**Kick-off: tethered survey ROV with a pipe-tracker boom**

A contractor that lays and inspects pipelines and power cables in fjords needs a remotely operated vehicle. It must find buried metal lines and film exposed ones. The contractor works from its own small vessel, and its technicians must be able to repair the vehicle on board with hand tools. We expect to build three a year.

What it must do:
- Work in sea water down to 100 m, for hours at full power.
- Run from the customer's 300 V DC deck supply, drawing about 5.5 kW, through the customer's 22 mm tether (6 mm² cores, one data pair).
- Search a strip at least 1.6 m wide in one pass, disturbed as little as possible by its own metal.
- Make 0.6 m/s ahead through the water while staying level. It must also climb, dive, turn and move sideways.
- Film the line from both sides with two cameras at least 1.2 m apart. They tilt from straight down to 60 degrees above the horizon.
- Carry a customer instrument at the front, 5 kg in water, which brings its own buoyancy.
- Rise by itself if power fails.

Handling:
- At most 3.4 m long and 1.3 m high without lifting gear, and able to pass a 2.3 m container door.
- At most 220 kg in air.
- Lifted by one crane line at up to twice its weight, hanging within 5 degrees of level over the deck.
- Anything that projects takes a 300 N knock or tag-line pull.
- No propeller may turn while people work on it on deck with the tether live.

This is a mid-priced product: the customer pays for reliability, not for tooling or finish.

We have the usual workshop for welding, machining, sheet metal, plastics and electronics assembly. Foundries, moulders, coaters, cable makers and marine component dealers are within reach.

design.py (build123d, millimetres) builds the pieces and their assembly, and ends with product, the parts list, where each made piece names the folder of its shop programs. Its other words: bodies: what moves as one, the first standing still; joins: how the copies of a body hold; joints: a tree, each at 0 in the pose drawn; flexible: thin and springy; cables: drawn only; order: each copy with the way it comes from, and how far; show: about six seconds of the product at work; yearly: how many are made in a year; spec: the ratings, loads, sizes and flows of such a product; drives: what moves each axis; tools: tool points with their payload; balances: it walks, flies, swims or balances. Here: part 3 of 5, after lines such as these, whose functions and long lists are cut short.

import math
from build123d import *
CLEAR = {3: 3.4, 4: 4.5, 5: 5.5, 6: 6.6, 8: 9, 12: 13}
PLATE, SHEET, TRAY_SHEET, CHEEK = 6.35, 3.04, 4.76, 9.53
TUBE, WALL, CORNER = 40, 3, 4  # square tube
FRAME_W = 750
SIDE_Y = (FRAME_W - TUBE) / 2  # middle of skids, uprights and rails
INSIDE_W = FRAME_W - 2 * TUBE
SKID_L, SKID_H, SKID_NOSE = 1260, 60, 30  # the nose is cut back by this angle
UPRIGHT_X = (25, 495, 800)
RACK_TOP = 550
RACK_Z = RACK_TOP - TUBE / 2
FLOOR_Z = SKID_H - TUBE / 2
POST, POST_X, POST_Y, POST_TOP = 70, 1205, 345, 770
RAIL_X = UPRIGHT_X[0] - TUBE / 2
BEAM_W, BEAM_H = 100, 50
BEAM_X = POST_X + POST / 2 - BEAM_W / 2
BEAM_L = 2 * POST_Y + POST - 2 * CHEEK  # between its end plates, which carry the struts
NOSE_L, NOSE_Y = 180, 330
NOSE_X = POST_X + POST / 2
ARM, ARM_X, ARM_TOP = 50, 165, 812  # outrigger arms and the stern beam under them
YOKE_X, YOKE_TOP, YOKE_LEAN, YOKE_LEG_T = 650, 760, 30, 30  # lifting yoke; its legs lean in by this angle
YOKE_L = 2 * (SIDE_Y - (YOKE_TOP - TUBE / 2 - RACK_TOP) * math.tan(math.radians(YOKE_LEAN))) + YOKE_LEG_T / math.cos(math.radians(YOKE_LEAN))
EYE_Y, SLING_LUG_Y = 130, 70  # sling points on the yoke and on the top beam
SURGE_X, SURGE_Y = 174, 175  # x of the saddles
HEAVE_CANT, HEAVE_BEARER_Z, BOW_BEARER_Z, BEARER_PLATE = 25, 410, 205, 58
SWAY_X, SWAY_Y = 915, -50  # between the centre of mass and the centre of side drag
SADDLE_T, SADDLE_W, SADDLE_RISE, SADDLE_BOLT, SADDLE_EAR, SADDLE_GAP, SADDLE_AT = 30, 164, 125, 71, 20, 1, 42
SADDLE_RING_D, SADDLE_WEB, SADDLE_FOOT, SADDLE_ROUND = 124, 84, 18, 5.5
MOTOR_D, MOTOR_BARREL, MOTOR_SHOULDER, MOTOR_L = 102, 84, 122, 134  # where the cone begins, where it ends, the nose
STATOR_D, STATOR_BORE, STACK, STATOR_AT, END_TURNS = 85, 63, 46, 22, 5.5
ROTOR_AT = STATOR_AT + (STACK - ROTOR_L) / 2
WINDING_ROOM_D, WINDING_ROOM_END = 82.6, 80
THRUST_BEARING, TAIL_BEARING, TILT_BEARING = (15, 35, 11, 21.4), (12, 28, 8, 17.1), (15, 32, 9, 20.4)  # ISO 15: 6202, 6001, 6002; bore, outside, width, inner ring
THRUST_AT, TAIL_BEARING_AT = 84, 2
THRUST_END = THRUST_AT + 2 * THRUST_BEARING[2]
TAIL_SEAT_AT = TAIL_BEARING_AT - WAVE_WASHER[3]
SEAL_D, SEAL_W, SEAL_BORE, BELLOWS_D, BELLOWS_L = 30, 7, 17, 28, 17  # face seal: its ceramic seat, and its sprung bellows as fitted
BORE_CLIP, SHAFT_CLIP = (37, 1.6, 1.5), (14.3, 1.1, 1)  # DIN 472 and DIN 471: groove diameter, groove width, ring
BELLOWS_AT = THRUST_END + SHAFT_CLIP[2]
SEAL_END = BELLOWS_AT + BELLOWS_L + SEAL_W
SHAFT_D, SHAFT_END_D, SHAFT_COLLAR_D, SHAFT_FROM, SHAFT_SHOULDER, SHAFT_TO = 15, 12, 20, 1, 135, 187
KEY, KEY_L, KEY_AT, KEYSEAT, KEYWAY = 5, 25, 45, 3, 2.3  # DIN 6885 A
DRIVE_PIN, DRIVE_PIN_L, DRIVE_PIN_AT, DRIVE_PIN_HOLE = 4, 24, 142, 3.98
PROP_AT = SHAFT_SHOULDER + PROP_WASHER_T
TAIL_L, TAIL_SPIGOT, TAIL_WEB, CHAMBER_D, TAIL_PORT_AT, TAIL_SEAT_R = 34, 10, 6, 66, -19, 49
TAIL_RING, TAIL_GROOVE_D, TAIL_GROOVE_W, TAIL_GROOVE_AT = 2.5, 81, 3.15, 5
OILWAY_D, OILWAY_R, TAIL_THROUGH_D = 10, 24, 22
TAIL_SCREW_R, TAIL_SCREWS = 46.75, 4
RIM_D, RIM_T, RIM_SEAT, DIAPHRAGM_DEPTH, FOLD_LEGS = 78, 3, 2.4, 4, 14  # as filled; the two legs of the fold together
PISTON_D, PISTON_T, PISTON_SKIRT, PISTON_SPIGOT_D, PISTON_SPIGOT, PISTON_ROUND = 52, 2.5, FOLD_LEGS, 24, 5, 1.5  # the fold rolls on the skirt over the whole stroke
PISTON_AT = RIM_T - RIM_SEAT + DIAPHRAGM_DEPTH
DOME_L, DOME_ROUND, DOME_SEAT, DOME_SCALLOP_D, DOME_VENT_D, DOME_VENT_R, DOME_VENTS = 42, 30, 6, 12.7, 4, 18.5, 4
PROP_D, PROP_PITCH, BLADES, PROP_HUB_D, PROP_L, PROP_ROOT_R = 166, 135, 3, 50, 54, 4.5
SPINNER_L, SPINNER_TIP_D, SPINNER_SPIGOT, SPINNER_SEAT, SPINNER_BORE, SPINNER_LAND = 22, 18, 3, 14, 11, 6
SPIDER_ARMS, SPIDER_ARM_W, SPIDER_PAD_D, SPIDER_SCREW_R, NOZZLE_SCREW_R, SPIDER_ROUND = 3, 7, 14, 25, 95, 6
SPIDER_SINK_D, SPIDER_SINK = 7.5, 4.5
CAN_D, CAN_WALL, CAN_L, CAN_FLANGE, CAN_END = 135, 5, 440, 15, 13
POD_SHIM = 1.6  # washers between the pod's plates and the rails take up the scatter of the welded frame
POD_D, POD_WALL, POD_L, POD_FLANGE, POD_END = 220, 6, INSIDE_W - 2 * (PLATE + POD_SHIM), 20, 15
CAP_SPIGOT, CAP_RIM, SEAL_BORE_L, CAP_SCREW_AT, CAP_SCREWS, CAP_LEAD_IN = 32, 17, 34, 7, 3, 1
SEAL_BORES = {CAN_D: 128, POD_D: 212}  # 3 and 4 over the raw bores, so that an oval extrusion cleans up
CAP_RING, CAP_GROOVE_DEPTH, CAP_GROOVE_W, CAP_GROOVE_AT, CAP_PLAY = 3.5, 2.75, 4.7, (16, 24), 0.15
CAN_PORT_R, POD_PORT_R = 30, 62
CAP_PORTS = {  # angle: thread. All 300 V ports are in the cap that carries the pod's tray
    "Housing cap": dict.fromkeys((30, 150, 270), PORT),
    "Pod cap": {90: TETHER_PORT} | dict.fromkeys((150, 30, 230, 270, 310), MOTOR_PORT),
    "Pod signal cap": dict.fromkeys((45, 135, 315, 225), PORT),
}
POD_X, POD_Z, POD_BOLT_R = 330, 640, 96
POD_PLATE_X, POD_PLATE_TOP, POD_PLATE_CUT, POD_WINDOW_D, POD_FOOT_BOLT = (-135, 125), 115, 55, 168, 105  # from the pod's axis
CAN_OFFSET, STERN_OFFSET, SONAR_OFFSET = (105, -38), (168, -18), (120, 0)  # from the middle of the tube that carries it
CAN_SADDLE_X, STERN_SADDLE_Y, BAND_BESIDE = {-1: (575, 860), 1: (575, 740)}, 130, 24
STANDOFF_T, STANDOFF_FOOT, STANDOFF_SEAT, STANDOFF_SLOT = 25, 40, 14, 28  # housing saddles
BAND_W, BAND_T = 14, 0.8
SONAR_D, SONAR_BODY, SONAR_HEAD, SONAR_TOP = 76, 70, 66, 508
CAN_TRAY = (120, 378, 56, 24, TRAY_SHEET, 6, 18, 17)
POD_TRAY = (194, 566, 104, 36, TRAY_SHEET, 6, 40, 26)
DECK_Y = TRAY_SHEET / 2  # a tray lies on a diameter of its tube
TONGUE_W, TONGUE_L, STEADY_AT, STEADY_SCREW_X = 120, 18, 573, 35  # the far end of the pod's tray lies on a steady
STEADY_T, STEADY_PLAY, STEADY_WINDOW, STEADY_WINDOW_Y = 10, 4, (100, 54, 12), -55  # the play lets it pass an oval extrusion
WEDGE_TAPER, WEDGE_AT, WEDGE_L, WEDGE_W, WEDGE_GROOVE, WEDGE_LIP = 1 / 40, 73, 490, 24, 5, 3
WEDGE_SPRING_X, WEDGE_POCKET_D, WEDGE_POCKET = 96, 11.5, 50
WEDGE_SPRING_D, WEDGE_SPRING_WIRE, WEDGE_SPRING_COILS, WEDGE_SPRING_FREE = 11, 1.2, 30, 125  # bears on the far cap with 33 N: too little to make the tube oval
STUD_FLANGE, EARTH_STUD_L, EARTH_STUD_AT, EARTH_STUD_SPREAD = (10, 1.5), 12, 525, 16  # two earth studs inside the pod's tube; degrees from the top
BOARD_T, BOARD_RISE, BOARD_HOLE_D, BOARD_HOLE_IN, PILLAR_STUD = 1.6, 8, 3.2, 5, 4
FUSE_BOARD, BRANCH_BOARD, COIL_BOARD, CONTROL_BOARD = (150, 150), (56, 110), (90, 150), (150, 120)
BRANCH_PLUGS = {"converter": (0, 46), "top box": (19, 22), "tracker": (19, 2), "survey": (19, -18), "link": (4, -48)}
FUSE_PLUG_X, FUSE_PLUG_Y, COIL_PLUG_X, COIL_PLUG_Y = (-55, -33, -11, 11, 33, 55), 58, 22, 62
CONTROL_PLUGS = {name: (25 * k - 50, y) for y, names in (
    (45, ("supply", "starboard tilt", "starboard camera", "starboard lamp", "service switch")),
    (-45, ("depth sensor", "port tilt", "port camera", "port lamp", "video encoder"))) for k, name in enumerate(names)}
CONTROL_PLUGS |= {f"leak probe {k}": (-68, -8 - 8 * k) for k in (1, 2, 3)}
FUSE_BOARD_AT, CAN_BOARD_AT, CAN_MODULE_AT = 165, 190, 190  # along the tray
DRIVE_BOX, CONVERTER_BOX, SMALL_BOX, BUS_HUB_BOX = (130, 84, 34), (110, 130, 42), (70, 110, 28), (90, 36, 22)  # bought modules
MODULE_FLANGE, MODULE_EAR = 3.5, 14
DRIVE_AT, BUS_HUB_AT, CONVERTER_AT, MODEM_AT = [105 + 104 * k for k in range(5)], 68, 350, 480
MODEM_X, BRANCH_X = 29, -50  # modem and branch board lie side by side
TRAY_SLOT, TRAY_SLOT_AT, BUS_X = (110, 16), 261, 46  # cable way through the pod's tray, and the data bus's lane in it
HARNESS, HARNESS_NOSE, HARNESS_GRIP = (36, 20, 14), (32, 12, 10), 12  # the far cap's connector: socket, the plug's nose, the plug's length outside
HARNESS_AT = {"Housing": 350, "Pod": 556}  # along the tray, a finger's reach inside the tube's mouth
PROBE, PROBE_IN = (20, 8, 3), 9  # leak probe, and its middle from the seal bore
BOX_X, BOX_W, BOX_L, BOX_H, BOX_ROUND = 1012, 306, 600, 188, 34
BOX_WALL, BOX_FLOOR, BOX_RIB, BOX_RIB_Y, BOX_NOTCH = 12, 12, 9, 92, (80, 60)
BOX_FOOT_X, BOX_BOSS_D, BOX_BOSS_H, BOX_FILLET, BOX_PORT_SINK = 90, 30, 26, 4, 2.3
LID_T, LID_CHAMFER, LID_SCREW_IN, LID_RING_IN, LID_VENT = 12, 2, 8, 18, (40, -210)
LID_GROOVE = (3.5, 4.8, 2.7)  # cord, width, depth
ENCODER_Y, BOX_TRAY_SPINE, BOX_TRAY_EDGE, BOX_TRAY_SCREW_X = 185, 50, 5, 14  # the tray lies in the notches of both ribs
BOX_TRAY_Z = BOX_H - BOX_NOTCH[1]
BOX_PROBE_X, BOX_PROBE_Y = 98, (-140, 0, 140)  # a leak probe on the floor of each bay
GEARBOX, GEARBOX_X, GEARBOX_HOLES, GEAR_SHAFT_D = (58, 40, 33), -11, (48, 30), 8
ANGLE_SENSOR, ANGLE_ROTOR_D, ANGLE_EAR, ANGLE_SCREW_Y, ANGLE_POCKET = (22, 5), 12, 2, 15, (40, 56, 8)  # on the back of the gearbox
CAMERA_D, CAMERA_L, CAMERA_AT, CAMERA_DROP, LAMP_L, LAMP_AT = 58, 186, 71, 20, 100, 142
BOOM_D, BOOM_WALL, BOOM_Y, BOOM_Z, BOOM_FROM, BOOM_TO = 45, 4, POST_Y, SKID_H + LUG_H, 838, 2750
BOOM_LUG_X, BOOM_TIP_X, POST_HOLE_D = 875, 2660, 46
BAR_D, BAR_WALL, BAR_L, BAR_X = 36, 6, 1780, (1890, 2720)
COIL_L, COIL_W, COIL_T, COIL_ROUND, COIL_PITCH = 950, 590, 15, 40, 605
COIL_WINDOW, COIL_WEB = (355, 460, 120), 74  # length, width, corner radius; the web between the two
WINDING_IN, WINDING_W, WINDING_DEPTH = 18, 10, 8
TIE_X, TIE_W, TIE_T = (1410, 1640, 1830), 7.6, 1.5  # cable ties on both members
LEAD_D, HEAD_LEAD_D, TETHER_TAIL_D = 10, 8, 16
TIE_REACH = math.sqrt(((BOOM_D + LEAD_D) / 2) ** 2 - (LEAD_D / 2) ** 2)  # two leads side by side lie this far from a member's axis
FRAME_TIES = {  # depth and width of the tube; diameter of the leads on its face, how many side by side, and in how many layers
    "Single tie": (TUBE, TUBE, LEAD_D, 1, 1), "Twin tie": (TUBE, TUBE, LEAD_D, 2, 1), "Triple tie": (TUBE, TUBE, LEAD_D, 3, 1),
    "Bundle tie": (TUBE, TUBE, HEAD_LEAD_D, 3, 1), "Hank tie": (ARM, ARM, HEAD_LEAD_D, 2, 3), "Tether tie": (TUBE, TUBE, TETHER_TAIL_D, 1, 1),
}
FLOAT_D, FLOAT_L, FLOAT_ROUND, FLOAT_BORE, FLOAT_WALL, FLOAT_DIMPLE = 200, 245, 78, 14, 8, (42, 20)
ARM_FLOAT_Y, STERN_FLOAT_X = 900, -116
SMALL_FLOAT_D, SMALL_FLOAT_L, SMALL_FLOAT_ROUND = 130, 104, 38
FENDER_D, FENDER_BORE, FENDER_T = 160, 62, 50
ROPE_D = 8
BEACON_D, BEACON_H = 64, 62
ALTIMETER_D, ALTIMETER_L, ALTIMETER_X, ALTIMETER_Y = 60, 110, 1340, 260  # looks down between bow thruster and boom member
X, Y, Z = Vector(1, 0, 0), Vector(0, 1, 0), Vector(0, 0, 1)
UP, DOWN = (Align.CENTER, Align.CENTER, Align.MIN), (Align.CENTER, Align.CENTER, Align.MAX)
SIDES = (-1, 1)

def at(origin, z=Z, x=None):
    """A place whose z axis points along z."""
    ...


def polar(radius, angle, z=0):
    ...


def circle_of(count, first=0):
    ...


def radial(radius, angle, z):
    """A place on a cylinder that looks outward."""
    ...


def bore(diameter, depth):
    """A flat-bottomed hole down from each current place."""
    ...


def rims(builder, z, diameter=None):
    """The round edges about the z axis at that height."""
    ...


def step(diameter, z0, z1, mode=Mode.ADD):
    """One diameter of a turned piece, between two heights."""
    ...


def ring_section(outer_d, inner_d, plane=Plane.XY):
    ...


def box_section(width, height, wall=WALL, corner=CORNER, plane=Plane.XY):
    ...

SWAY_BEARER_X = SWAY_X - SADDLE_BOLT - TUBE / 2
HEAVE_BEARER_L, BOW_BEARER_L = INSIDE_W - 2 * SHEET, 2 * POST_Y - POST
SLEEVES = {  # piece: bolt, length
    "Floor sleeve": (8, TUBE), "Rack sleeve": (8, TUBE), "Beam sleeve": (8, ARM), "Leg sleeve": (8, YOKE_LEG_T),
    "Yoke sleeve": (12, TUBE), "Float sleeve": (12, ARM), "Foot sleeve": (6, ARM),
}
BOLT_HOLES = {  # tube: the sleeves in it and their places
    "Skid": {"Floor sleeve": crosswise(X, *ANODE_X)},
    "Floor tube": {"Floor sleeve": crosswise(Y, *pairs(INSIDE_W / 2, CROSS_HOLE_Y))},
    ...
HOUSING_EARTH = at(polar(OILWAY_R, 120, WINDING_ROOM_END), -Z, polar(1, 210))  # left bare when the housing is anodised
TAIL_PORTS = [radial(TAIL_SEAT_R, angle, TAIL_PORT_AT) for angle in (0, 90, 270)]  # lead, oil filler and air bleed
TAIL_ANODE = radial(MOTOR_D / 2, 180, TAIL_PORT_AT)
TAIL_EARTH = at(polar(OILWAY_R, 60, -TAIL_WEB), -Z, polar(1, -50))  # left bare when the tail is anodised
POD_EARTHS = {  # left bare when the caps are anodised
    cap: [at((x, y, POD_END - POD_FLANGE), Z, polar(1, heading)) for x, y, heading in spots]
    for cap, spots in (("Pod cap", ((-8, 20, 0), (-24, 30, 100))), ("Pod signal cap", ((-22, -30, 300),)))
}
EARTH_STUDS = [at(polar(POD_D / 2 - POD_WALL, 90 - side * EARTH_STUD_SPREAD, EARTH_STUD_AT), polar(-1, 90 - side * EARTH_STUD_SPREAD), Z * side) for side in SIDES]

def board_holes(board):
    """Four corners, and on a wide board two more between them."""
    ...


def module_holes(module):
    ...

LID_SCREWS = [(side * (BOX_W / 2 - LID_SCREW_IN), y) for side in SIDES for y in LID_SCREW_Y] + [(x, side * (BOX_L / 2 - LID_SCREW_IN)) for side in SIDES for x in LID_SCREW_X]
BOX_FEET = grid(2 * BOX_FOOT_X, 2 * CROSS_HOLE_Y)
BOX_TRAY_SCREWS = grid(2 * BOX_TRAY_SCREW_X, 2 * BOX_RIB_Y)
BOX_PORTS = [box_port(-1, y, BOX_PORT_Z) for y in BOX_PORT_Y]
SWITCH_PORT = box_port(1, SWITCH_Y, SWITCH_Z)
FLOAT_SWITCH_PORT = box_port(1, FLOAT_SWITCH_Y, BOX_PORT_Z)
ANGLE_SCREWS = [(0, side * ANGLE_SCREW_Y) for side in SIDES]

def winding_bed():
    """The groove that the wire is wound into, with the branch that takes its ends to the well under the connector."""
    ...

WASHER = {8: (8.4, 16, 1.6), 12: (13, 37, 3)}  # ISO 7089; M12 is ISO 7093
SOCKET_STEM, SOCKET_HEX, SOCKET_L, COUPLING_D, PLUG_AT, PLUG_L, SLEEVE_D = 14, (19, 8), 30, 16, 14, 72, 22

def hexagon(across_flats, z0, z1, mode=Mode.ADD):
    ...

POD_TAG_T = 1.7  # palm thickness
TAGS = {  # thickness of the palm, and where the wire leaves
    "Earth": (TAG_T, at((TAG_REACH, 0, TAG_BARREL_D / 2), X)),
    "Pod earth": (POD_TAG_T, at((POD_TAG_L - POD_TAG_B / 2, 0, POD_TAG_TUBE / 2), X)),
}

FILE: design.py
def make_gear_motor_shaft():
    """It stands out of both sides of the gearbox, with a flat toward +y on each end."""
    back = -GEARBOX[2] - ANGLE_SENSOR[1]
    with BuildPart() as shaft:
        step(GEAR_SHAFT_D, back, 15)
        for z, length in ((3, 12), (back, ANGLE_SENSOR[1])):
            with Locations((0, GEAR_SHAFT_D / 2 - 1, z)):
                Box(GEAR_SHAFT_D, 2, length, align=(Align.CENTER, Align.MIN, Align.MIN), mode=Mode.SUBTRACT)
    return shaft.part


def make_angle_sensor():
    """Lies on z = 0, with its body toward -z."""
    with BuildPart() as sensor:
        with BuildSketch():
            SlotCenterToCenter(2 * ANGLE_SCREW_Y, 8, 90)
        extrude(amount=-ANGLE_EAR)
        step(ANGLE_SENSOR[0], -ANGLE_SENSOR[1], 0)
        Hole(ANGLE_ROTOR_D / 2 + 0.05)
        with Locations(*ANGLE_SCREWS):
            Hole(CLEAR[3] / 2)
    return sensor.part


def make_angle_sensor_rotor():
    with BuildPart() as rotor:
        with BuildSketch():
            add(ring_section(ANGLE_ROTOR_D, GEAR_SHAFT_D + 0.04))
            with Locations((0, GEAR_SHAFT_D / 2 - 0.98)):
                Rectangle(GEAR_SHAFT_D - 2, 1.5, align=(Align.CENTER, Align.MIN))
        extrude(amount=-ANGLE_SENSOR[1])
    return rotor.part


def make_instrument(length):
    """A sealed can that looks along -z, with its socket on the back."""
    with BuildPart() as can:
        step(CAMERA_D, 0, length)
        chamfer(rims(can, length), 4)
        chamfer(rims(can, 0), 1.5)
        step(CAMERA_D - 12, 0, 6, Mode.SUBTRACT)
        hexagon(SOCKET_HEX[0], length, length + SOCKET_HEX[1])
        step(COUPLING_D, length, length + SOCKET_L)
    return can.part


def make_window():
    with BuildPart() as window:
        step(CAMERA_D - 12, 1, 6)
    return window.part


def make_sonar_body():
    with BuildPart() as body:
        step(SONAR_D, -SONAR_BODY, 0)
        chamfer(rims(body, 0), 3)
        hexagon(SOCKET_HEX[0], 0, SOCKET_HEX[1])
        step(COUPLING_D, 0, SOCKET_L)
    return body.part


def make_sonar_head():
    with BuildPart() as head:
        step(SONAR_D + 10, -SONAR_BODY - SONAR_HEAD, -SONAR_BODY)
        fillet(rims(head, -SONAR_BODY - SONAR_HEAD), 32)
        fillet(rims(head, -SONAR_BODY), 5)
    return head.part


def make_beacon():
    with BuildPart() as beacon:
        step(BEACON_D, 0, BEACON_H - 26)
        step(BEACON_D - 16, 0, BEACON_H)
        fillet(rims(beacon, BEACON_H), 18)
        step(8, 0, 14, Mode.SUBTRACT)
    return beacon.part


ALTIMETER_PORT = radial(ALTIMETER_D / 2 - 2, 180, -80)


def make_altimeter():
    with BuildPart() as altimeter:
        step(ALTIMETER_D, -ALTIMETER_L, 0)
        chamfer(rims(altimeter, -ALTIMETER_L), 4)
        with Locations(ALTIMETER_PORT):
            Cylinder(COUPLING_D / 2, SOCKET_L, align=UP)
        step(8, -20, 0, Mode.SUBTRACT)
    return altimeter.part


def make_eye_bolt():
    """Its ring swivels on the bolt, into the line of the sling."""
    with BuildPart() as eye:
        step(30, 0, 10)
        step(12, -TUBE - 18, 0)
        step(18, 10, 15)
        with Locations(at(Z * 26, Y)):
            Torus(21, 6)
    return eye.part


def make_block(size):
    """Cast zinc or lead, with one bolt hole."""
    with BuildPart() as block:
        Box(*size, align=UP)
        chamfer(block.edges().group_by(Axis.Z)[-1], 5)
        Hole(CLEAR[8] / 2)
    return block.part


def make_large_float():
    dimple_d, dimple = FLOAT_DIMPLE
    with BuildPart() as shell:
        Cylinder(FLOAT_D / 2, FLOAT_L)
        fillet(shell.edges().filter_by(GeomType.CIRCLE), FLOAT_ROUND)
        with BuildSketch(Plane.XZ) as air:
            with Locations((dimple_d / 2 + FLOAT_WALL, 0)):
                Rectangle((FLOAT_D - dimple_d) / 2 - 2 * FLOAT_WALL, FLOAT_L - 2 * FLOAT_WALL, align=(Align.MIN, Align.CENTER))
            fillet(air.vertices().group_by(Axis.X)[-1], FLOAT_ROUND - 2 * FLOAT_WALL)
        revolve(axis=Axis.Z, mode=Mode.SUBTRACT)
        with Locations(*[at(Z * side * FLOAT_L / 2, Z * side) for side in SIDES]):
            bore(dimple_d, dimple)
        Hole(FLOAT_BORE / 2)
    return shell.part


def make_small_float():
    with BuildPart() as small:
        step(SMALL_FLOAT_D, 0, SMALL_FLOAT_L)
        fillet(small.edges().filter_by(GeomType.CIRCLE), SMALL_FLOAT_ROUND)
        Hole(7)
    return small.part


def make_ring_fender():
    with BuildPart() as ring:
        extrude(ring_section(FENDER_D, FENDER_BORE), amount=FENDER_T)
        fillet(rims(ring, 0, FENDER_D) + rims(ring, FENDER_T, FENDER_D), 23)
        fillet(rims(ring, 0, FENDER_BORE) + rims(ring, FENDER_T, FENDER_BORE), 4)
    return ring.part


def taut_loop(circles, grow=0):
    """The outline of a strap round circles, which are given anticlockwise by centre and radius."""
    posts = [(Vector(centre), radius + grow) for centre, radius in circles]
    spans = []
    for (a, ra), (b, rb) in zip(posts, posts[1:] + posts[:1]):
        out = (b - a).normalized().rotate(Axis.Z, -math.degrees(math.acos((ra - rb) / (b - a).length)))
        spans.append((a + out * ra, b + out * rb))
    with BuildSketch() as outline:
        with BuildLine():
            for span, following in zip(spans, spans[1:] + spans[:1]):
                TangentArc(span[1], following[0], tangent=Line(*span) % 1)
        make_face()
    return outline.sketch


def band_round(held, radius):
    with BuildPart() as band:
        extrude(taut_loop(held, BAND_T), amount=BAND_W / 2, both=True)
        with Locations((-radius - 5, 0)):
            Box(10, 24, BAND_W)  # worm housing
        extrude(taut_loop(held), amount=BAND_W, both=True, mode=Mode.SUBTRACT)
    return band.part


def make_band_clamp(diameter, offset):
    reach = TUBE / 2 - CORNER
    with BuildPart() as band:
        add(band_round([(offset, diameter / 2), ((-reach, reach), CORNER), ((-reach, -reach), CORNER)], TUBE / 2))
    return band.part


def tie_round(held, radius):
    with BuildPart() as tie:
        extrude(taut_loop(held, TIE_T), amount=TIE_W / 2, both=True)
        with Locations((0, radius + 3)):
            Box(9, 6, TIE_W + 3)  # ratchet head
        extrude(taut_loop(held), amount=TIE_W, both=True, mode=Mode.SUBTRACT)
    return tie.part


def make_cable_tie():
    with BuildPart() as tie:
        add(tie_round([((0, 0), BOOM_D / 2), *[((-TIE_REACH, -side * LEAD_D / 2), LEAD_D / 2) for side in SIDES]], BOOM_D / 2))
    return tie.part


def tie_lanes(kind):
    """Where the leads lie on the tube's +x face, layer by layer."""
    depth, _, lead, count, layers = FRAME_TIES[kind]
    return [(depth / 2 + lead * (layer + 0.5), lead * (k - (count - 1) / 2)) for layer in range(layers) for k in range(count)]


def make_frame_tie(kind):
    depth, width, lead, count, _ = FRAME_TIES[kind]
    x, y, outer = depth / 2 - CORNER, width / 2 - CORNER, tie_lanes(kind)[-count:]
    leads = [(lane, lead / 2) for lane in sorted({outer[0], outer[-1]})]
    with BuildPart() as tie:
        add(tie_round(leads + [(corner, CORNER) for corner in ((x, y), (-x, y), (-x, -y), (x, -y))], width / 2))
    return tie.part


def make_bar_tie():
    """Round the bar and the panel's end rail under it."""
    middle = (BAR_X[1] - BAR_X[0]) / 2
    aft, fore, top = middle - COIL_L / 2, middle - COIL_WEB / 2 - COIL_WINDOW[0], -BAR_D / 2
    corners = (aft, top), (aft, top - COIL_T), (fore, top - COIL_T), (fore, top)
    with BuildPart() as tie:
        add(tie_round([((0, 0), BAR_D / 2), *[(corner, 0.2) for corner in corners]], BAR_D / 2))
    return tie.part


def rope(*points, radius=14):
    with BuildPart() as length:
        with BuildLine() as path:
            FilletPolyline(*points, radius=radius)
        with BuildSketch(Plane(points[0], z_dir=Vector(points[1]) - Vector(points[0]))):
            Circle(ROPE_D / 2)
        sweep(path=path.line)
    return length.part


STRUT_FLOAT_RISE = (BOOM_D + FLOAT_D) / 2


def make_strut_lashing():
    """Through the float and round the strut at each end; the strut runs along z, the float lies at +y."""
    end, through, hitch = FLOAT_L / 2 + 16, STRUT_FLOAT_RISE - (FLOAT_BORE - ROPE_D) / 2, (BOOM_D + ROPE_D) / 2
    with BuildPart() as lashing:
        add(rope((0, hitch + 2, -end), (0, through, -end), (0, through, end), (0, hitch + 2, end)))
        for side in SIDES:
            extrude(ring_section(BOOM_D + 2 * ROPE_D, BOOM_D, Plane.XY.offset(side * end)), amount=2 * ROPE_D, both=True)  # four turns
    return lashing.part


STERN_CAN = Vector(UPRIGHT_X[0] - STERN_OFFSET[0], 0, RACK_Z + STERN_OFFSET[1])
STERN_FLOAT_RISE = (CAN_D + FLOAT_D) / 2 + BAND_T  # the floats lie on the housing's own bands
STERN_FLOAT = Vector(STERN_FLOAT_X, 0, STERN_CAN.Z + math.sqrt(STERN_FLOAT_RISE ** 2 - (STERN_FLOAT_X - STERN_CAN.X) ** 2))


def make_float_band():
    """Round the survey housing, which runs along z through the origin, and a stern float at +x."""
    with BuildPart() as band:
        add(band_round([((0, 0), CAN_D / 2), ((STERN_FLOAT_RISE, 0), FLOAT_D / 2)], CAN_D / 2))
    return band.part


def make_stern_lashing():
    """Through both stern floats and down to the stern tube, which runs along z through the origin."""
    over = Vector(UPRIGHT_X[0] - STERN_FLOAT.X, STERN_FLOAT.Z - RACK_Z + (FLOAT_BORE - ROPE_D) / 2)
    end, hitch = FLOAT_L + 18, FLOAT_L + 56
    with BuildPart() as lashing:
        add(rope((0, TUBE / 2 + 5, -hitch), over - Z * end, over + Z * end, (0, TUBE / 2 + 5, hitch)))
        for side in SIDES:
            extrude(box_section(TUBE + 2 * ROPE_D, TUBE + 2 * ROPE_D, ROPE_D, CORNER + ROPE_D, Plane.XY.offset(side * hitch)), amount=ROPE_D * 1.5, both=True)  # three turns
    return lashing.part


def make_coil_winding():
    with BuildPart() as winding:
        extrude(winding_bed(), amount=-WINDING_DEPTH)
    return winding.part


# ---------------------------------------------------------------- Where each copy stands, and the order of assembly

SIDE_NAME, HAND = {-1: "starboard", 1: "port"}, {-1: "Right", 1: "Left"}
PLACES, BODIES, JOINS, JOINTS, DRIVES, CABLES = {}, {"frame": []}, [], [], [], []

class Bench:
    """The steps of one assembly. Places and directions are given in its own frame."""

    def __init__(self, name, frame=Location()):
        self.name, self.frame, self.steps = name, frame, []

    def way(self, direction):
        return [round(v, 6) for v in (self.frame * Pos(direction)).position - self.frame.position]

    def stand(self, piece, place, body="frame"):
        PLACES.setdefault(piece, []).append(self.frame * place)
        copy = f"{piece}-{len(PLACES[piece])}"
        BODIES.setdefault(body, []).append(copy)
        return copy

    def bring(self, copies, way, travel):
        """way: the side that they come from, several straight moves, or how they are formed in place."""
        if isinstance(way, str):
            self.steps.append({"put": copies, "in_place": way})
        elif isinstance(way, list):
            self.steps.append({"put": copies, "path": [self.way(move) for move in way]})
        else:
            self.steps.append({"put": copies, "from": self.way(way), "travel": travel} if self.steps else {"put": copies})

    def put(self, piece, place, way=None, travel=60, body="frame"):
        """Unless told otherwise, a piece comes in along its own z axis."""
        copy = self.stand(piece, place, body)
        self.bring([copy], way or axis_of(place), travel)
        return copy

    def put_all(self, piece, places, way=None, travel=60, body="frame"):
        copies = [self.stand(piece, place, body) for place in places]
        self.bring(copies, way or axis_of(places[0]), travel)
        return copies

    def take(self, other, way, travel=0):
        self.steps.append({"group": other.name, "steps": other.steps})
        self.bring(["@" + other.name], way, travel)

    def tube(self, piece, place, way=None, travel=60):
        """A tube that comes in with its crush sleeves already welded into it."""
        bench = Bench(f"{piece.lower()} {len(PLACES.get(piece, [])) + 1}", self.frame * place)
        copy = bench.put(piece, Location())
        for sleeve, places in BOLT_HOLES[piece].items():
            join("weld", copy, *bench.put_all(sleeve, places, travel=SLEEVES[sleeve][1] + 5))
        self.take(bench, way or axis_of(place), travel)
        return copy

    def bolt(self, piece, heads, size, grip, length, washer=False, nut_washer=False):
        """Through bolts with locking nuts; a washer lies under whichever end bears on plastic or lead."""
        rise, feet = WASHER[size][2] * washer, [head * Pos(0, 0, -grip) * Rot(180, 0, 0) for head in heads]
        if washer:
            self.put_all(f"Washer M{size}", heads)
        self.put_all(piece, [head * Pos(0, 0, rise) for head in heads], travel=length + 5)
        if nut_washer:
            self.put_all(f"Washer M{size}", feet, travel=length - grip + 8)
        self.put_all(f"Lock nut M{size}", [foot * Pos(0, 0, WASHER[size][2] * nut_washer) for foot in feet], travel=length - grip + 8)

    def earth(self, place, kind="Earth"):
        """An earth terminal on a screw of its own; gives the place where the wire leaves it."""
        self.put(kind + " terminal", place, travel=35)
        self.put(kind + " screw", place * Pos(0, 0, TAGS[kind][0]), travel=40)
        return place * TAGS[kind][1]

    def bearing(self, name, place, way, travel, body):
        rings = [self.stand(name + " inner ring", place, body), self.stand(name + " outer ring", place)]
        self.bring(rings, way, travel)
        return rings

    def board(self, piece, size, place):
        holes = [place * Pos(x, y) for x, y in board_holes(size)]
        self.put_all("Board pillar", holes, travel=15)
        self.put(piece, place * Pos(0, 0, BOARD_RISE), travel=20)
        self.put_all("Board screw", [hole * Pos(0, 0, BOARD_RISE + BOARD_T) for hole in holes], travel=15)

    def module(self, piece, size, place):
        copy = self.put(piece, place, travel=20)
        self.put_all("Short screw", [place * Pos(x, y, MODULE_FLANGE) for x, y in module_holes(size)], travel=size[2] + 10)
        return copy

    def probe(self, on, place):
        """Sticks a leak probe on a copy; gives the place where the wire leaves it."""
        join("glue", on, self.put("Leak probe", place, travel=10))
        return place * Pos(0, 0, PROBE[2])


def axis_of(place, axis=Z):
    return (place * Pos(axis)).position - place.position


def point(place, x=0, y=0, z=0):
    return (place * Pos(x, y, z)).position


def join(how, first, *others):
    JOINS.extend([first, other, how] for other in others)


def cable(diameter, finish, start, *points):
    """start and the last point are places, and the cable leaves and arrives along their z axes; it passes any other place along its z axis too. A point may name its body."""
    stops = [(p if isinstance(p, tuple) and isinstance(p[0], str) else ("frame", p)) for p in (start, *points)]
    spots = [p.position if isinstance(p, Location) else Vector(p) for _, p in stops]
    passing = [axis_of(p) if isinstance(p, Location) else (c - b).normalized() + (b - a).normalized() for (_, p), a, b, c in zip(stops[1:], spots, spots[1:], spots[2:])]
    ways = [axis_of(stops[0][1]), *passing, -axis_of(stops[-1][1])]
    CABLES.append({"d": diameter, "finish": finish, "through": [[body, [round(v, 1) for v in spot], [round(v, 3) for v in way.normalized()]] for (body, _), spot, way in zip(stops, spots, ways)]})


def wire(frame, diameter, finish, start, *points):
    """A lead inside a housing, in that housing's frame."""
    cable(diameter, finish, *[frame * p if isinstance(p, Location) else point(frame, *p) for p in (start, *points)])


def behind(port):
    """Where the wires leave a bulkhead socket, inside."""
    return port * Pos(0, 0, -SOCKET_STEM) * Rot(180, 0, 0)


ROV = Bench("vehicle")
PLUGS = []
EARTH, DATA = "#8fbf26 plastic", "blue plastic"


def plug(port, piece="Cable plug", mouth=Pos(0, 0, PLUG_L)):
    """Notes a lead's plug, which goes on when all else is fitted, and gives the place where the lead leaves it."""
    PLUGS.append((piece, port))
    return port * mouth


def across(x, z, length):
    """A tube that lies athwart, centred."""
    return at((x, -length / 2, z), Y, -X)


def along(x, y, z):
    return at((x, y, z), X, Y)


def heave_seat(x, z, side):
    """The saddle's place on a canted bearer; the nozzle points down (side -1) or up (side 1), and forward."""
    cant = math.radians(HEAVE_CANT)
    return at((x, 0, z), (math.sin(cant), 0, side * math.cos(cant)), (math.cos(cant), 0, -side * math.sin(cant))) * Pos(TUBE / 2 + SADDLE_RISE, 0, 0)


def on_bearer(seat, y):
    return at(point(seat, -TUBE / 2 - SADDLE_RISE) + Y * y, Y, axis_of(seat, -X))


AFT_SEAT, FORE_SEAT = heave_seat(UPRIGHT_X[0], HEAVE_BEARER_Z, -1), heave_seat(POST_X, BOW_BEARER_Z, 1)


def weld_frame():
    """TIG-welded in a jig from the skids upward, then blasted and painted."""
    first = ROV.tube("Skid", along(0, -SIDE_Y, SKID_H / 2))
    floor = [ROV.tube("Floor tube", across(x, FLOOR_Z, INSIDE_W), Z) for x in (*UPRIGHT_X, POST_X)]
    skids = {-1: first, 1: ROV.tube("Skid", along(0, SIDE_Y, SKID_H / 2), Y)}
    join("weld", ROV.tube("Surge bearer", across(SURGE_X, SKID_H + TUBE / 2, 2 * SIDE_Y), Z), *skids.values())
    posts, rails, uprights, plates = {}, {}, {}, []
    for side in SIDES:
        join("weld", skids[side], ROV.put("Skid end plate", at((0, side * SIDE_Y, SKID_H / 2), -X)), *floor, ROV.put("Boom lug", lug_place(BOOM_LUG_X, side * (BOOM_Y + (BOOM_D + PLATE) / 2), SKID_H), Z))
        feet = [at((x, side * SIDE_Y, SKID_H), Z, Y) for x in UPRIGHT_X]
        uprights[side] = [ROV.tube("Sonar upright", foot) if (side, k) == (-1, 0) else ROV.put("Upright", foot) for k, foot in enumerate(feet)]
        posts[side] = ROV.put("Front post", at((POST_X, side * POST_Y, SKID_H)))
        rails[side] = ROV.tube("Side rail", along(RAIL_X, side * SIDE_Y, RACK_Z), Z)
        join("weld", skids[side], *uprights[side], posts[side])
        join("weld", rails[side], *uprights[side], posts[side])
        plates.append(ROV.put("Bearer plate", at((UPRIGHT_X[0], side * INSIDE_W / 2, HEAVE_BEARER_Z), Y * -side)))
        join("weld", uprights[side][0], plates[-1])
    join("weld", ROV.tube("Heave bearer", on_bearer(AFT_SEAT, -HEAVE_BEARER_L / 2), X), *plates)
    join("weld", ROV.tube("Bow bearer", on_bearer(FORE_SEAT, -BOW_BEARER_L / 2), X), *posts.values())
    racks = [ROV.tube(piece, across(x, RACK_Z, INSIDE_W), Z) for piece, x in (("Stern tube", UPRIGHT_X[0]), ("Rack tube", BOX_X - BOX_FOOT_X), ("Rack tube", BOX_X + BOX_FOOT_X))]
    for rack in racks:
        join("weld", rack, *rails.values())
    join("weld", ROV.tube("Sway bearer", along(SWAY_BEARER_X, SWAY_Y, RACK_Z - TUBE), -Z), *racks[1:])
    noses = [ROV.put("Nose rail", along(NOSE_X, side * NOSE_Y, RACK_Z)) for side in SIDES]
    bumper = ROV.put("Nose bar", across(NOSE_X + NOSE_L - TUBE / 2, RACK_Z, 2 * NOSE_Y - TUBE), X)
    join("weld", ROV.put("Shelf", Pos(NOSE_X + NOSE_L / 2, 0, RACK_TOP)), *noses, bumper)
    beam = ROV.tube("Top beam", across(BEAM_X, POST_TOP + BEAM_H / 2, BEAM_L), Z)
    props, legs = [], []
    for side, nose in zip(SIDES, noses):
        join("weld", nose, posts[side], bumper)
        join("weld", beam, posts[side], ROV.put("Beam end plate", at((BEAM_X, side * BEAM_L / 2, POST_TOP + BEAM_H / 2), Y * side, X * -side)), ROV.put("Sling lug", lug_place(BEAM_X, side * SLING_LUG_Y, POST_TOP + BEAM_H), Z))
        props.append(ROV.put("Stern post", at((ARM_X, side * SIDE_Y, RACK_TOP))))
        legs.append(ROV.tube("Yoke leg", yoke_leg(side), Z))
        join("weld", rails[side], props[-1], legs[-1])
    join("weld", ROV.tube("Stern beam", across(ARM_X, ARM_TOP - 1.5 * ARM, FRAME_W), Z), *props)
    yoke = ROV.tube("Yoke beam", across(YOKE_X, YOKE_TOP - TUBE / 2, YOKE_L), Z)
    join("weld", yoke, *legs, *[ROV.tube("Float spine", at((YOKE_X + side * TUBE / 2, 0, YOKE_TOP - TUBE / 2), X * side, Y * side)) for side in SIDES])
    return floor, uprights, rails, dict(zip(SIDES, props))


def lug_place(x, y, z):
    """A lug that stands fore and aft, by the middle of its base."""
    return at((x, y + PLATE / 2, z), -Y, X)


def yoke_leg(side):
    """Its y axis looks outboard and up."""
    lean = math.radians(YOKE_LEAN)
    return at((YOKE_X, side * SIDE_Y, RACK_TOP), (0, -side * math.sin(lean), math.cos(lean)), X * side)


def thruster(name, seat, turn, hand, way_in):
    """seat: on the shaft in the middle of the saddle, with x pointing away from the tube that carries it."""
    frame = seat * Pos(0, 0, -SADDLE_AT) * Rot(0, 0, turn)
    body = name + " propeller"
    line = Bench(name + " shaft", frame)
    shaft = line.put("Propeller shaft", Location(), body=body)
    bearings = [line.bearing("Thrust bearing", Pos(0, 0, THRUST_AT + k * THRUST_BEARING[2]), Z, 100, body) for k in range(2)]
    join("press", shaft, *[inner for inner, _ in bearings])
    line.put("Shaft circlip", Pos(0, 0, THRUST_END), travel=80, body=body)
    join("press", shaft, line.put("Shaft seal", Pos(0, 0, BELLOWS_AT), travel=80, body=body))
    line.put("Rotor key", at((SHAFT_D / 2 - KEYSEAT, 0, KEY_AT), X, Z), travel=10, body=body)

    armature = Bench(name + " rotor", frame)
    hub = armature.put("Rotor hub", Pos(0, 0, ROTOR_AT), body=body)
    rotor = armature.put("Motor rotor", Pos(0, 0, ROTOR_AT), -Z, body=body)
    join("glue", hub, rotor)

    back = Bench(name + " tail", frame)
    back.put("Motor tail", Location())
    back.put("Tail O-ring", Pos(0, 0, TAIL_GROOVE_AT), travel=15)
    back.put("Wave washer", Pos(0, 0, TAIL_SEAT_AT), travel=15)
    wire(frame, 2.5, EARTH, back.earth(TAIL_EARTH), behind(TAIL_PORTS[0]))
    back.put("Thruster socket", TAIL_PORTS[0], travel=20)
    # With the plug uppermost and slack, oil is pumped in at the valve until no air comes; with the plug tight, pumping goes on until the
    # piston's stem stands out of the dome. The oil is left out
    back.put("Fill valve", TAIL_PORTS[1], travel=20)
    back.put("Port plug", TAIL_PORTS[2], travel=20)
    back.put("Button anode", TAIL_ANODE, travel=15)

    unit = Bench(name + " thruster", frame)
    housing = unit.put("Motor housing", Location())
    cup, ring = unit.stand("Seat cup", at(Z * SEAL_END, -Z)), unit.stand("Seal seat", Pos(0, 0, SEAL_END - SEAL_W))
    unit.bring([cup, ring], -Z, SEAL_END + 5)
    join("press", housing, cup)
    unit.take(line, -Z, SHAFT_TO + 5)
    unit.put("Bore circlip", Pos(0, 0, THRUST_AT - BORE_CLIP[2]), -Z, 90)
    stator = [unit.stand(piece, Pos(0, 0, STATOR_AT)) for piece in ("Motor stator", "Motor windings")]
    unit.bring(stator, -Z, 80)
    join("glue", housing, stator[0])
    # The motor's lead has an earth core, which is bonded to the laminations and runs on through a slot to the housing
    wire(frame, 2, EARTH, unit.earth(HOUSING_EARTH), polar(31, 172, WINDING_ROOM_END - 2), at(polar(36, 195, STATOR_AT + STACK + END_TURNS), polar(1, 105, 1), polar(1, 195)))
    unit.take(armature, -Z, 80)
    unit.put("Shaft circlip", Pos(0, 0, ROTOR_AT - SHAFT_CLIP[2]), -Z, 30, body)
    join("press", shaft, unit.bearing("Tail bearing", Pos(0, 0, TAIL_BEARING_AT), -Z, 20, body)[0])  # its outer ring slides in the tail, held by its balls, which are left out
    unit.take(back, -Z, 20)
    unit.put("Diaphragm", at(Z * (RIM_SEAT - TAIL_L), -Z), travel=10)
    unit.put("Compensator piston", at(Z * -(TAIL_L + PISTON_AT), -Z), travel=10)
    unit.put("Compensator spring", at(Z * -(TAIL_L + PISTON_AT + PISTON_T), -Z), travel=10)
    unit.put("Tail dome", at(Z * -TAIL_L, -Z))
    unit.put_all("Tail screw, thread lock", [at(polar(TAIL_SCREW_R, a, -TAIL_L - DOME_SEAT), -Z) for a in circle_of(TAIL_SCREWS, 45)], travel=85)
    unit.put("Nozzle spider", Pos(0, 0, MOTOR_SHOULDER), travel=70)
    unit.put_all("Spider screw", [Pos(polar(SPIDER_SCREW_R, a, MOTOR_L - SPIDER_SINK)) for a in circle_of(SPIDER_ARMS, 60)], travel=30)
    unit.put("Propeller washer", Pos(0, 0, SHAFT_SHOULDER), body=body)
    join("press", shaft, unit.put("Drive pin", at((-DRIVE_PIN_L / 2, 0, DRIVE_PIN_AT), X), travel=30, body=body))
    unit.put(hand + " propeller", Pos(0, 0, PROP_AT), body=body)
    unit.put("Propeller cone", Pos(0, 0, PROP_AT + PROP_L), travel=10, body=body)
    unit.put("Propeller screw, thread lock", Pos(0, 0, PROP_AT + PROP_L + SPINNER_SEAT), travel=50, body=body)
    unit.put("Nozzle", Pos(0, 0, MOTOR_L), travel=90)
    unit.put_all("Nozzle screw", [at(polar(NOZZLE_SCREW_R, a, MOTOR_SHOULDER), -Z) for a in circle_of(SPIDER_ARMS)], travel=30)

    away = axis_of(seat, X)
    saddle = ROV.put("Thruster saddle", seat * Pos(0, 0, -SADDLE_T / 2), away, 20)
    for side in SIDES:
        ROV.bolt("Housing bolt", [seat * at((-SADDLE_RISE - TUBE, side * SADDLE_BOLT, 0), -X)], 8, TUBE + SADDLE_FOOT, 70, nut_washer=True)
    ROV.take(unit, way_in)
    cap = ROV.put("Saddle cap", seat * Rot(0, 0, 180) * Pos(0, 0, -SADDLE_T / 2), away, 60)
    join("clamp", housing, saddle, cap)
    ROV.put_all("Saddle screw", [seat * at((SADDLE_GAP + SADDLE_EAR, side * SADDLE_BOLT, 0), X) for side in SIDES], travel=90)

    JOINTS.append({"name": body, "type": "hinge", "on": "frame", "moves": body, "at": list(point(frame)), "axis": list(axis_of(frame))})
    DRIVES.append({"joint": body, "by": [stator[0], rotor], "rated": 4.6, "peak": 10, "speed": 1900 * 6})
    wire(frame, 3, "black plastic", behind(TAIL_PORTS[0]), (OILWAY_R, 0, -8), (OILWAY_R, 0, 6), at((STATOR_BORE / 2 + 2, 0, STATOR_AT - END_TURNS), (-1, 0, -0.6)))
    return plug(frame * TAIL_PORTS[0], "Thruster plug")


def housing(name, frame, kind, ports, fill, shell=None, fit=None):
    """A tube between two caps, the first of which carries the tray and the leak probe. ports: the piece in each port of the two caps.
    The tails of the second cap make a turn in its hollow and end in one plug, which goes on while that cap is still a hand's length off.
    fit."""
    diameter, wall, length, flange, end, port_r, caps, deck = HOUSINGS[kind]
    ends = [Location(), Pos(0, 0, length - 2 * flange) * Rot(0, 180, 0)]
    seats = [[place * at(polar(port_r, a, -flange), -Z) for a in CAP_PORTS[piece]] for piece, place in zip(caps, ends)]

    def on_tray(station, face=1):
        return at((0, face * DECK_Y, end - flange + station), Y * face)

    harness = on_tray(HARNESS_AT[kind])
    unit = Bench(name, frame)
    tube = unit.put(shell or kind + " tube", Location())
    for stud in EARTH_STUDS * (kind == "Pod"):
        join("weld", tube, unit.put("Earth stud", stud, travel=15))  # with an angled stud gun, before the tube is anodised
    for k, place in enumerate(ends):
        cap = Bench(f"{name} cap {k + 1}", frame)
        copy = cap.put(caps[k], place)
        for z in CAP_GROOVE_AT:
            cap.put(kind + " O-ring", place * Pos(0, 0, z), travel=25)
        for piece, seat in zip(ports[k], seats[k]):
            cap.put(piece, seat, travel=20)
        cap.put("Button anode", place * at(Z * -flange, -Z), travel=35)
        for earth in POD_EARTHS.get(caps[k], []):
            cap.earth(place * earth, "Pod earth")
        if k == 0:
            probe = cap.probe(copy, Pos(0, PROBE_IN - SEAL_BORES[diameter] / 2, CAP_SPIGOT))
            cap.put(kind + " tray", Pos(0, DECK_Y, end - flange), travel=45)
            cap.put_all("Tray screw", [Pos(side * deck[6], DECK_Y - deck[7], end - flange + deck[4]) for side in SIDES], travel=45)
            fill(cap, on_tray)
            socket = cap.module("Harness socket", HARNESS, harness)
        else:
            if fit:
                fit(unit)
            join("snap", unit.put("Harness plug", harness, Z, 70), socket)
        unit.take(cap, -axis_of(place), length if k == 0 else 50)
        for a in circle_of(CAP_SCREWS, 90):
            unit.put("Cap screw", place * radial(diameter / 2, a, CAP_SCREW_AT), travel=20)

    for k, last in enumerate(behind(seat) for piece, seat in zip(ports[1], seats[1]) if piece == SOCKET):
        first, goal = point(harness, 12 - 8 * k, -HARNESS[1] / 2 - HARNESS_GRIP, HARNESS[2] / 2), point(last)
        turn = 300 + (math.degrees(math.atan2(goal.Y, goal.X)) + 40) % 360
        count = round(turn / 60)
        wire(frame, 3, "red plastic", at(first), *[polar(port_r + 8 - 4 * k, turn * n / count, first.Z + 14 + 12 * n / count) for n in range(count + 1)], last)
    return unit, tube, seats, probe


HOUSINGS = {
    "Housing": (CAN_D, CAN_WALL, CAN_L, CAN_FLANGE, CAN_END, CAN_PORT_R, ("Housing cap", "Housing cap"), CAN_TRAY),
    "Pod": (POD_D, POD_WALL, POD_L, POD_FLANGE, POD_END, POD_PORT_R, ("Pod cap", "Pod signal cap"), POD_TRAY),
}
SOCKET, BLANK = "Bulkhead socket", "Port plug"


def terminal(x, y, z, face=1):
    """y: over the top of the tray."""
    return at((x, DECK_Y + y, z), Y * face)


def harness_pin(kind, x):
    """Where a wire from the tray enters the harness socket."""
    flange, end = HOUSINGS[kind][3:5]
    return terminal(x, HARNESS[2], end - flange + HARNESS_AT[kind] - 6)


def power_pod():
    frame = at((POD_X, POD_FLANGE - POD_L / 2, POD_Z), Y, -X)
    floor = POD_END - POD_FLANGE

    def fill(cap, deck):
        cap.board("Fuse board", FUSE_BOARD, deck(FUSE_BOARD_AT))
        cap.module("Converter", CONVERTER_BOX, deck(CONVERTER_AT))
        cap.module("Bus hub", BUS_HUB_BOX, deck(BUS_HUB_AT))
        cap.module("Tether modem", SMALL_BOX, deck(MODEM_AT) * Pos(MODEM_X, 0))
        cap.board("Branch board", BRANCH_BOARD, deck(MODEM_AT) * Pos(BRANCH_X, 0))
        for station in DRIVE_AT:
            cap.module("Motor drive", DRIVE_BOX, deck(station, -1))
        cap.put("Tray steady", Pos(0, 0, floor + STEADY_AT - STEADY_T / 2), travel=25)
        cap.put_all("Steady screw", [deck(STEADY_AT) * Pos(side * STEADY_SCREW_X, 0) for side in SIDES], travel=25)

    stud_tags = [stud * Pos(0, 0, STUD_FLANGE[1]) for stud in EARTH_STUDS]

    def fit(pod):
        """The wedges are pushed home by hand, with thermal paste on back and groove. They come loose as the tray is drawn."""
        wedges = [Pos(0, 0, floor + WEDGE_AT) * Rot(0, 0, angle) for angle in circle_of(2)]
        pod.put_all("Heat wedge", wedges, travel=POD_L)
        pod.put_all("Wedge spring", [wedge * Pos(WEDGE_SPRING_X, 0, WEDGE_L - WEDGE_POCKET) for wedge in wedges], travel=WEDGE_SPRING_FREE)
        for tag in stud_tags:
            pod.put("Pod earth terminal", tag, travel=14)
            pod.put("Lock nut M5", tag * Pos(0, 0, POD_TAG_T), travel=14)

    pod, _, ((tether, *motors), signals), probe = housing("power pod", frame, "Pod", [["Tether socket", *["Thruster socket"] * 5], [SOCKET, SOCKET, SOCKET, BLANK]], fill, fit=fit)
    for place in (Pos(0, 0, -POD_FLANGE - PLATE), Pos(0, 0, POD_L - POD_FLANGE)):
        out = Z if place.position.Z > 0 else -Z
        pod.put("Pod plate", at(place.position + Z * PLATE, -Z, -X), out, 40)
        pod.put_all("Pod screw", [at(polar(POD_BOLT_R, a, place.position.Z + PLATE * (out.Z > 0)), out) for a in circle_of(4, 45)], travel=25)
    ROV.take(pod, Z, 300)
    for side in SIDES:
        heads = [at((POD_X + k * POD_FOOT_BOLT, side * FRAME_W / 2, RACK_Z), Y * side) for k in SIDES]
        ROV.put_all("Washer M8", [head * Pos(0, 0, -TUBE - POD_SHIM) for head in heads], -Z, 40)
        ROV.bolt("Frame bolt", heads, 8, TUBE + POD_SHIM + PLATE, 60)

    board, under, slot = BOARD_RISE + BOARD_T, -TRAY_SHEET - DRIVE_BOX[2], floor + TRAY_SLOT_AT
    outlets, converter, modem = floor + FUSE_BOARD_AT + FUSE_PLUG_Y, floor + CONVERTER_AT, floor + MODEM_AT
    hub, mouth = floor + BUS_HUB_AT, TAGS["Pod earth"][1]
    branch = {name: terminal(BRANCH_X + x, board, modem - y) for name, (x, y) in BRANCH_PLUGS.items()}
    incoming, onward = (earth * mouth for earth in POD_EARTHS["Pod cap"])
    far_earth = Pos(0, 0, POD_L - 2 * POD_FLANGE) * Rot(0, 180, 0) * POD_EARTHS["Pod signal cap"][0] * mouth
    wire(frame, 9, "red plastic", behind(tether), (0, 57, 58), terminal(0, board, floor + FUSE_BOARD_AT - FUSE_PLUG_Y))
    wire(frame, 5, EARTH, behind(tether) * Pos(7, 0), (22, 58, 16), (39, 44, 15), (33, 25, 5), incoming)
    wire(frame, 5, EARTH, onward, (-30, 70, 22), (-29, 82, 90), (-28, 84, modem - 20), stud_tags[0] * mouth)
    wire(frame, 5, EARTH, stud_tags[1] * mouth, *[polar(radius, angle, POD_L - 2 * POD_FLANGE - short) for radius, angle, short in ((74, 80, 38), (48, 125, 20), (48, 190, 12), (66, 245, 3))], far_earth)  # a service loop
    wire(frame, 3, DATA, behind(tether) * Pos(0, 7), (2, 76, 120), (MODEM_X - 4, 78, modem - 50), terminal(MODEM_X, SMALL_BOX[2], modem))
    wire(frame, 3, DATA, terminal(MODEM_X - 10, SMALL_BOX[2], modem), (10, 56, modem + 34), harness_pin("Pod", 2))  # Ethernet
    wire(frame, 3, DATA, terminal(MODEM_X + 10, SMALL_BOX[2], modem), (36, 74, modem - 45), (22, 76, converter), (20, 66, hub + 45), terminal(20, BUS_HUB_BOX[2], hub))  # the hub's supply and RS-485
    wire(frame, 4, DATA, terminal(-16, BUS_HUB_BOX[2], hub), (-14, 66, hub + 45), (-12, 74, slot), (-9, 74, modem - 60), (-4, 68, modem + 25), harness_pin("Pod", -3))  # one pair each for top box, tracker and survey housing
    wire(frame, 1.5, DATA, probe, (25, -85, 48), (72, -40, 40), (78, 0, 36), (72, 40, 70), (50, 74, 160), (47, 78, slot), (46, 78, converter), (46, 76, modem), (19, 50, modem + 62), harness_pin("Pod", 15))
    down_the_slot = [(BUS_X, 5, slot), (BUS_X, under + 5, slot), (BUS_X, under - 18, slot + 24)]
    wire(frame, 2.5, DATA, terminal(32, BUS_HUB_BOX[2], hub), (36, 60, hub + 40), (BUS_X - 3, 52, slot - 40), *down_the_slot, terminal(BUS_X, under, floor + DRIVE_AT[2], -1))
    wire(frame, 2, "red plastic", harness_pin("Pod", 9), (26, 44, modem + 48), (54, 50, modem), (56, 54, converter), (BUS_X + 6, 42, slot + 22), *[Vector(spot) + X * 3 for spot in down_the_slot], terminal(BUS_X + 3, under, floor + DRIVE_AT[2], -1))
    for here, following in zip(DRIVE_AT, DRIVE_AT[1:]):  # the bus and the enable line run on from drive to drive
        wire(frame, 3, DATA, terminal(BUS_X + 6, under, floor + here + 4, -1), (BUS_X + 6, under - 22, floor + (here + following) / 2), terminal(BUS_X + 6, under, floor + following - 4, -1))
    wire(frame, 4, "red plastic", terminal(FUSE_PLUG_X[5], board, outlets), (50, 62, slot), (40, 70, converter - 40), terminal(35, CONVERTER_BOX[2], converter))
    wire(frame, 5, "red plastic", terminal(-35, CONVERTER_BOX[2], converter), (-42, 72, converter + 36), branch["converter"])
    wire(frame, 3, "red plastic", branch["link"], (-24, 66, modem + 26), terminal(MODEM_X - 20, SMALL_BOX[2], modem))
    for k, name in enumerate(("survey", "tracker", "top box")):
        pin = harness_pin("Pod", 4 * k - 15)
        wire(frame, 3.5, "red plastic", branch[name], (point(branch[name]) + point(pin)) / 2 + Y * (22 + 9 * k), pin)
    for k, (station, port) in enumerate(zip(DRIVE_AT, motors)):
        x, z, toward = FUSE_PLUG_X[k], floor + station, 1 if floor + station > slot else -1
        lane = 20 * k - 45
        wire(frame, 4, "red plastic", terminal(x, board, outlets), ((x + lane) / 2, 38, (outlets + slot) / 2), (lane, 5, slot), (lane, under + 5, slot), (lane, under - 24, slot + toward * 24), *[(lane, under - 24, z - toward * 24)][: abs(z - slot) > 60], terminal(lane, under, z, -1))
        end = point(behind(port))
        side = math.copysign(1, end.X)
        if end.Y > 0:  # round the tray's neck
            wire(frame, 5, "black plastic", terminal(side * 30, under, z, -1), (side * 42, under - 22, z - 28), *[(side * 58, under - 18, 75)][:k], (side * 68, -35, 42), (side * 70, 5, 32), (side * 60, 28, 20), behind(port))
        else:
            wire(frame, 5, "black plastic", terminal(end.X, under, z, -1), (end.X, under - 26, z - 22), (end.X, under - 32, z - 80), (end.X, under - 28, 70), behind(port))
    return plug(frame * tether, "Tether plug"), [plug(frame * seat, "Thruster plug") for seat in motors], [plug(frame * seat) for seat in signals[:3]]


def carried(unit, tube, diameter, saddle, band, stations, carrier, one_band=False):
    """Two saddles on a frame tube, with a band clamp beside each or one between them. stations: places on the tube, x toward the housing."""
    for place in stations:
        ROV.put(saddle, place * Pos(0, 0, -STANDOFF_T / 2), axis_of(place, X), 20)
        ROV.bolt("Standoff bolt", [place * at((TUBE / 2 + STANDOFF_SEAT, 0, 0), X)], 8, TUBE + STANDOFF_SEAT, 65, washer=True)
    ROV.take(unit, axis_of(stations[0], X), diameter)
    span = (stations[1].position - stations[0].position).dot(axis_of(stations[0]))
    beside = math.copysign(BAND_BESIDE, span)
    for z in [span / 2] if one_band else [-beside, span + beside]:
        join("clamp", ROV.put(band, stations[0] * Pos(0, 0, z), "opened"), tube, carrier)


def small_housing(name, centre, axis, ports, inside, shell=None, alarm_port=0):
    frame = at(Vector(centre) - axis * (CAN_L / 2 - CAN_FLANGE), axis, Z.cross(axis))
    middle, is_board = CAN_END - CAN_FLANGE + CAN_BOARD_AT, inside.endswith("board")

    def fill(cap, deck):
        cap.board(inside, COIL_BOARD, deck(CAN_BOARD_AT)) if is_board else cap.module(inside, SMALL_BOX, deck(CAN_MODULE_AT))

    unit, tube, seats, probe = housing(name, frame, "Housing", ports, fill, shell)
    top, reach = (BOARD_RISE + BOARD_T, COIL_PLUG_Y) if is_board else (SMALL_BOX[2], 3)
    for seat in [seat for piece, seat in zip(ports[0], seats[0]) if piece == SOCKET]:
        x = math.copysign(COIL_PLUG_X, point(seat).X)
        wire(frame, 4, "red plastic", behind(seat), (x, 44, middle - reach - 45), terminal(x, top, middle - reach))
    for x in (0, -COIL_PLUG_X, COIL_PLUG_X)[: ports[1].count(SOCKET)]:
        wire(frame, 4, "red plastic", terminal(x, top, middle + reach), (x, 46, middle + reach + 30), (x / 2, 40, HARNESS_AT["Housing"] - 32), harness_pin("Housing", x / 2))
    # The probe goes straight to the coil driver board, or by a spare core to that board or to the pod
    side = math.copysign(1, point(seats[0][alarm_port]).X)
    onward = [(30, 30, 60), (6, 36, middle - reach - 25), terminal(0, top, middle - reach)] if is_board else [(side * 38, 14, 26), behind(seats[0][alarm_port])]
    wire(frame, 1.5, DATA, probe, (side * 14, -46, 44), (side * 36, -22, 38), (side * 39, 0, 34), *onward)
    return unit, tube, [[plug(frame * seat) if piece == SOCKET else None for piece, seat in zip(pieces, places)] for pieces, places in zip(ports, seats)]

def top_box():
    """On the vehicle a ring spanner reaches the lid's screws under the top beam; the lid then lifts 10 and slides out forward over the shelf, and the O-ring stays in the rim."""
    frame = Pos(BOX_X, 0, RACK_TOP)
    lid = Bench("box lid", frame * Pos(0, 0, BOX_H))
    lid.put("Box lid", Location())
    lid.put(BLANK, Pos(*LID_VENT, LID_T), travel=20)
    box = Bench("top box", frame)
    tub = box.put("Top box", Location())
    for k, port in enumerate(BOX_PORTS):
        box.put("Depth sensor" if k == 4 else SOCKET, port, travel=20)
    box.put("Float switch", FLOAT_SWITCH_PORT, travel=20)  # first, as its ball swings round while it is screwed in
    box.put("Service switch", SWITCH_PORT, travel=20)
    probes = [box.probe(tub, Pos(BOX_PROBE_X, y, BOX_FLOOR)) for y in BOX_PROBE_Y]
    deck = BOX_TRAY_Z + TRAY_SHEET
    box.put("Box tray", Pos(0, 0, BOX_TRAY_Z), travel=70)
    box.put_all("Cap screw", [Pos(x, y, deck) for x, y in BOX_TRAY_SCREWS], travel=70)
    box.board("Control board", CONTROL_BOARD, at(Z * deck, Z, -X))
    box.module("Video encoder", SMALL_BOX, Pos(0, ENCODER_Y, deck))
    box.put("Lid O-ring", Pos(0, 0, BOX_H - LID_GROOVE[2] + LID_GROOVE[0] / 2), travel=10)
    box.take(lid, Z, 40)
    box.put_all("Lid screw", [Pos(x, y, BOX_H + LID_T) for x, y in LID_SCREWS], travel=30)
    ROV.take(box, [Z * 6, X * 650])
    ROV.put_all("Box screw", [frame * at((x, y, -TUBE), -Z) for x, y in BOX_FEET], travel=60)

    board, high = deck + BOARD_RISE + BOARD_T, BOX_H - 18
    encoder = [Pos(x, ENCODER_Y, deck + SMALL_BOX[2]) for x in (-15, 15)]
    names = ("supply", "starboard tilt", "starboard camera", "starboard lamp", "depth sensor", "port lamp", "port camera", "port tilt", "service switch")
    runs = [(name, 4, [start, point(start, z=24) + Z * 24, Vector(*tuple(point(start, z=42))[:2], high - 8)]) for name, start in zip(names, map(behind, [*BOX_PORTS, SWITCH_PORT]))]
    runs += [(f"leak probe {k}", 1.5, [probe, point(probe, z=deck)]) for k, probe in enumerate(probes, 1)]
    runs += [("video encoder", 4, [encoder[0], point(encoder[0], y=-22, z=17)])]
    for name, size, start in runs:
        x, y = CONTROL_PLUGS[name]
        side, lane = math.copysign(1, start[-1].Y), -0.4 * x
        over_rib = [(lane, side * (BOX_RIB_Y + 14), high), (lane, side * (BOX_RIB_Y - 12), high)] if abs(start[-1].Y) > BOX_RIB_Y else []
        wire(frame, size, "black plastic", *start, *over_rib, at((-x, -y, board)))
    wire(frame, 4, DATA, encoder[1], point(encoder[1], y=-24, z=18), (4, BOX_RIB_Y, high + 8), (-4, -BOX_RIB_Y, high + 8), (-50, -200, high - 20), behind(BOX_PORTS[0]))  # Ethernet
    wire(frame, 2, "black plastic", behind(FLOAT_SWITCH_PORT), (98, -190, 92), behind(SWITCH_PORT) * Pos(4, 0))  # puts the two switches in series
    return [plug(frame * port) if k != 4 else None for k, port in enumerate(BOX_PORTS)]


def float_on_bolt(bench, foot, tube):
    bench.put("Large float", Pos(Vector(foot) + Z * FLOAT_L / 2))
    bench.bolt("Float bolt", [Pos(Vector(foot) + Z * (FLOAT_L - FLOAT_DIMPLE[1]))], 12, FLOAT_L - FLOAT_DIMPLE[1] + tube, 300, washer=True)
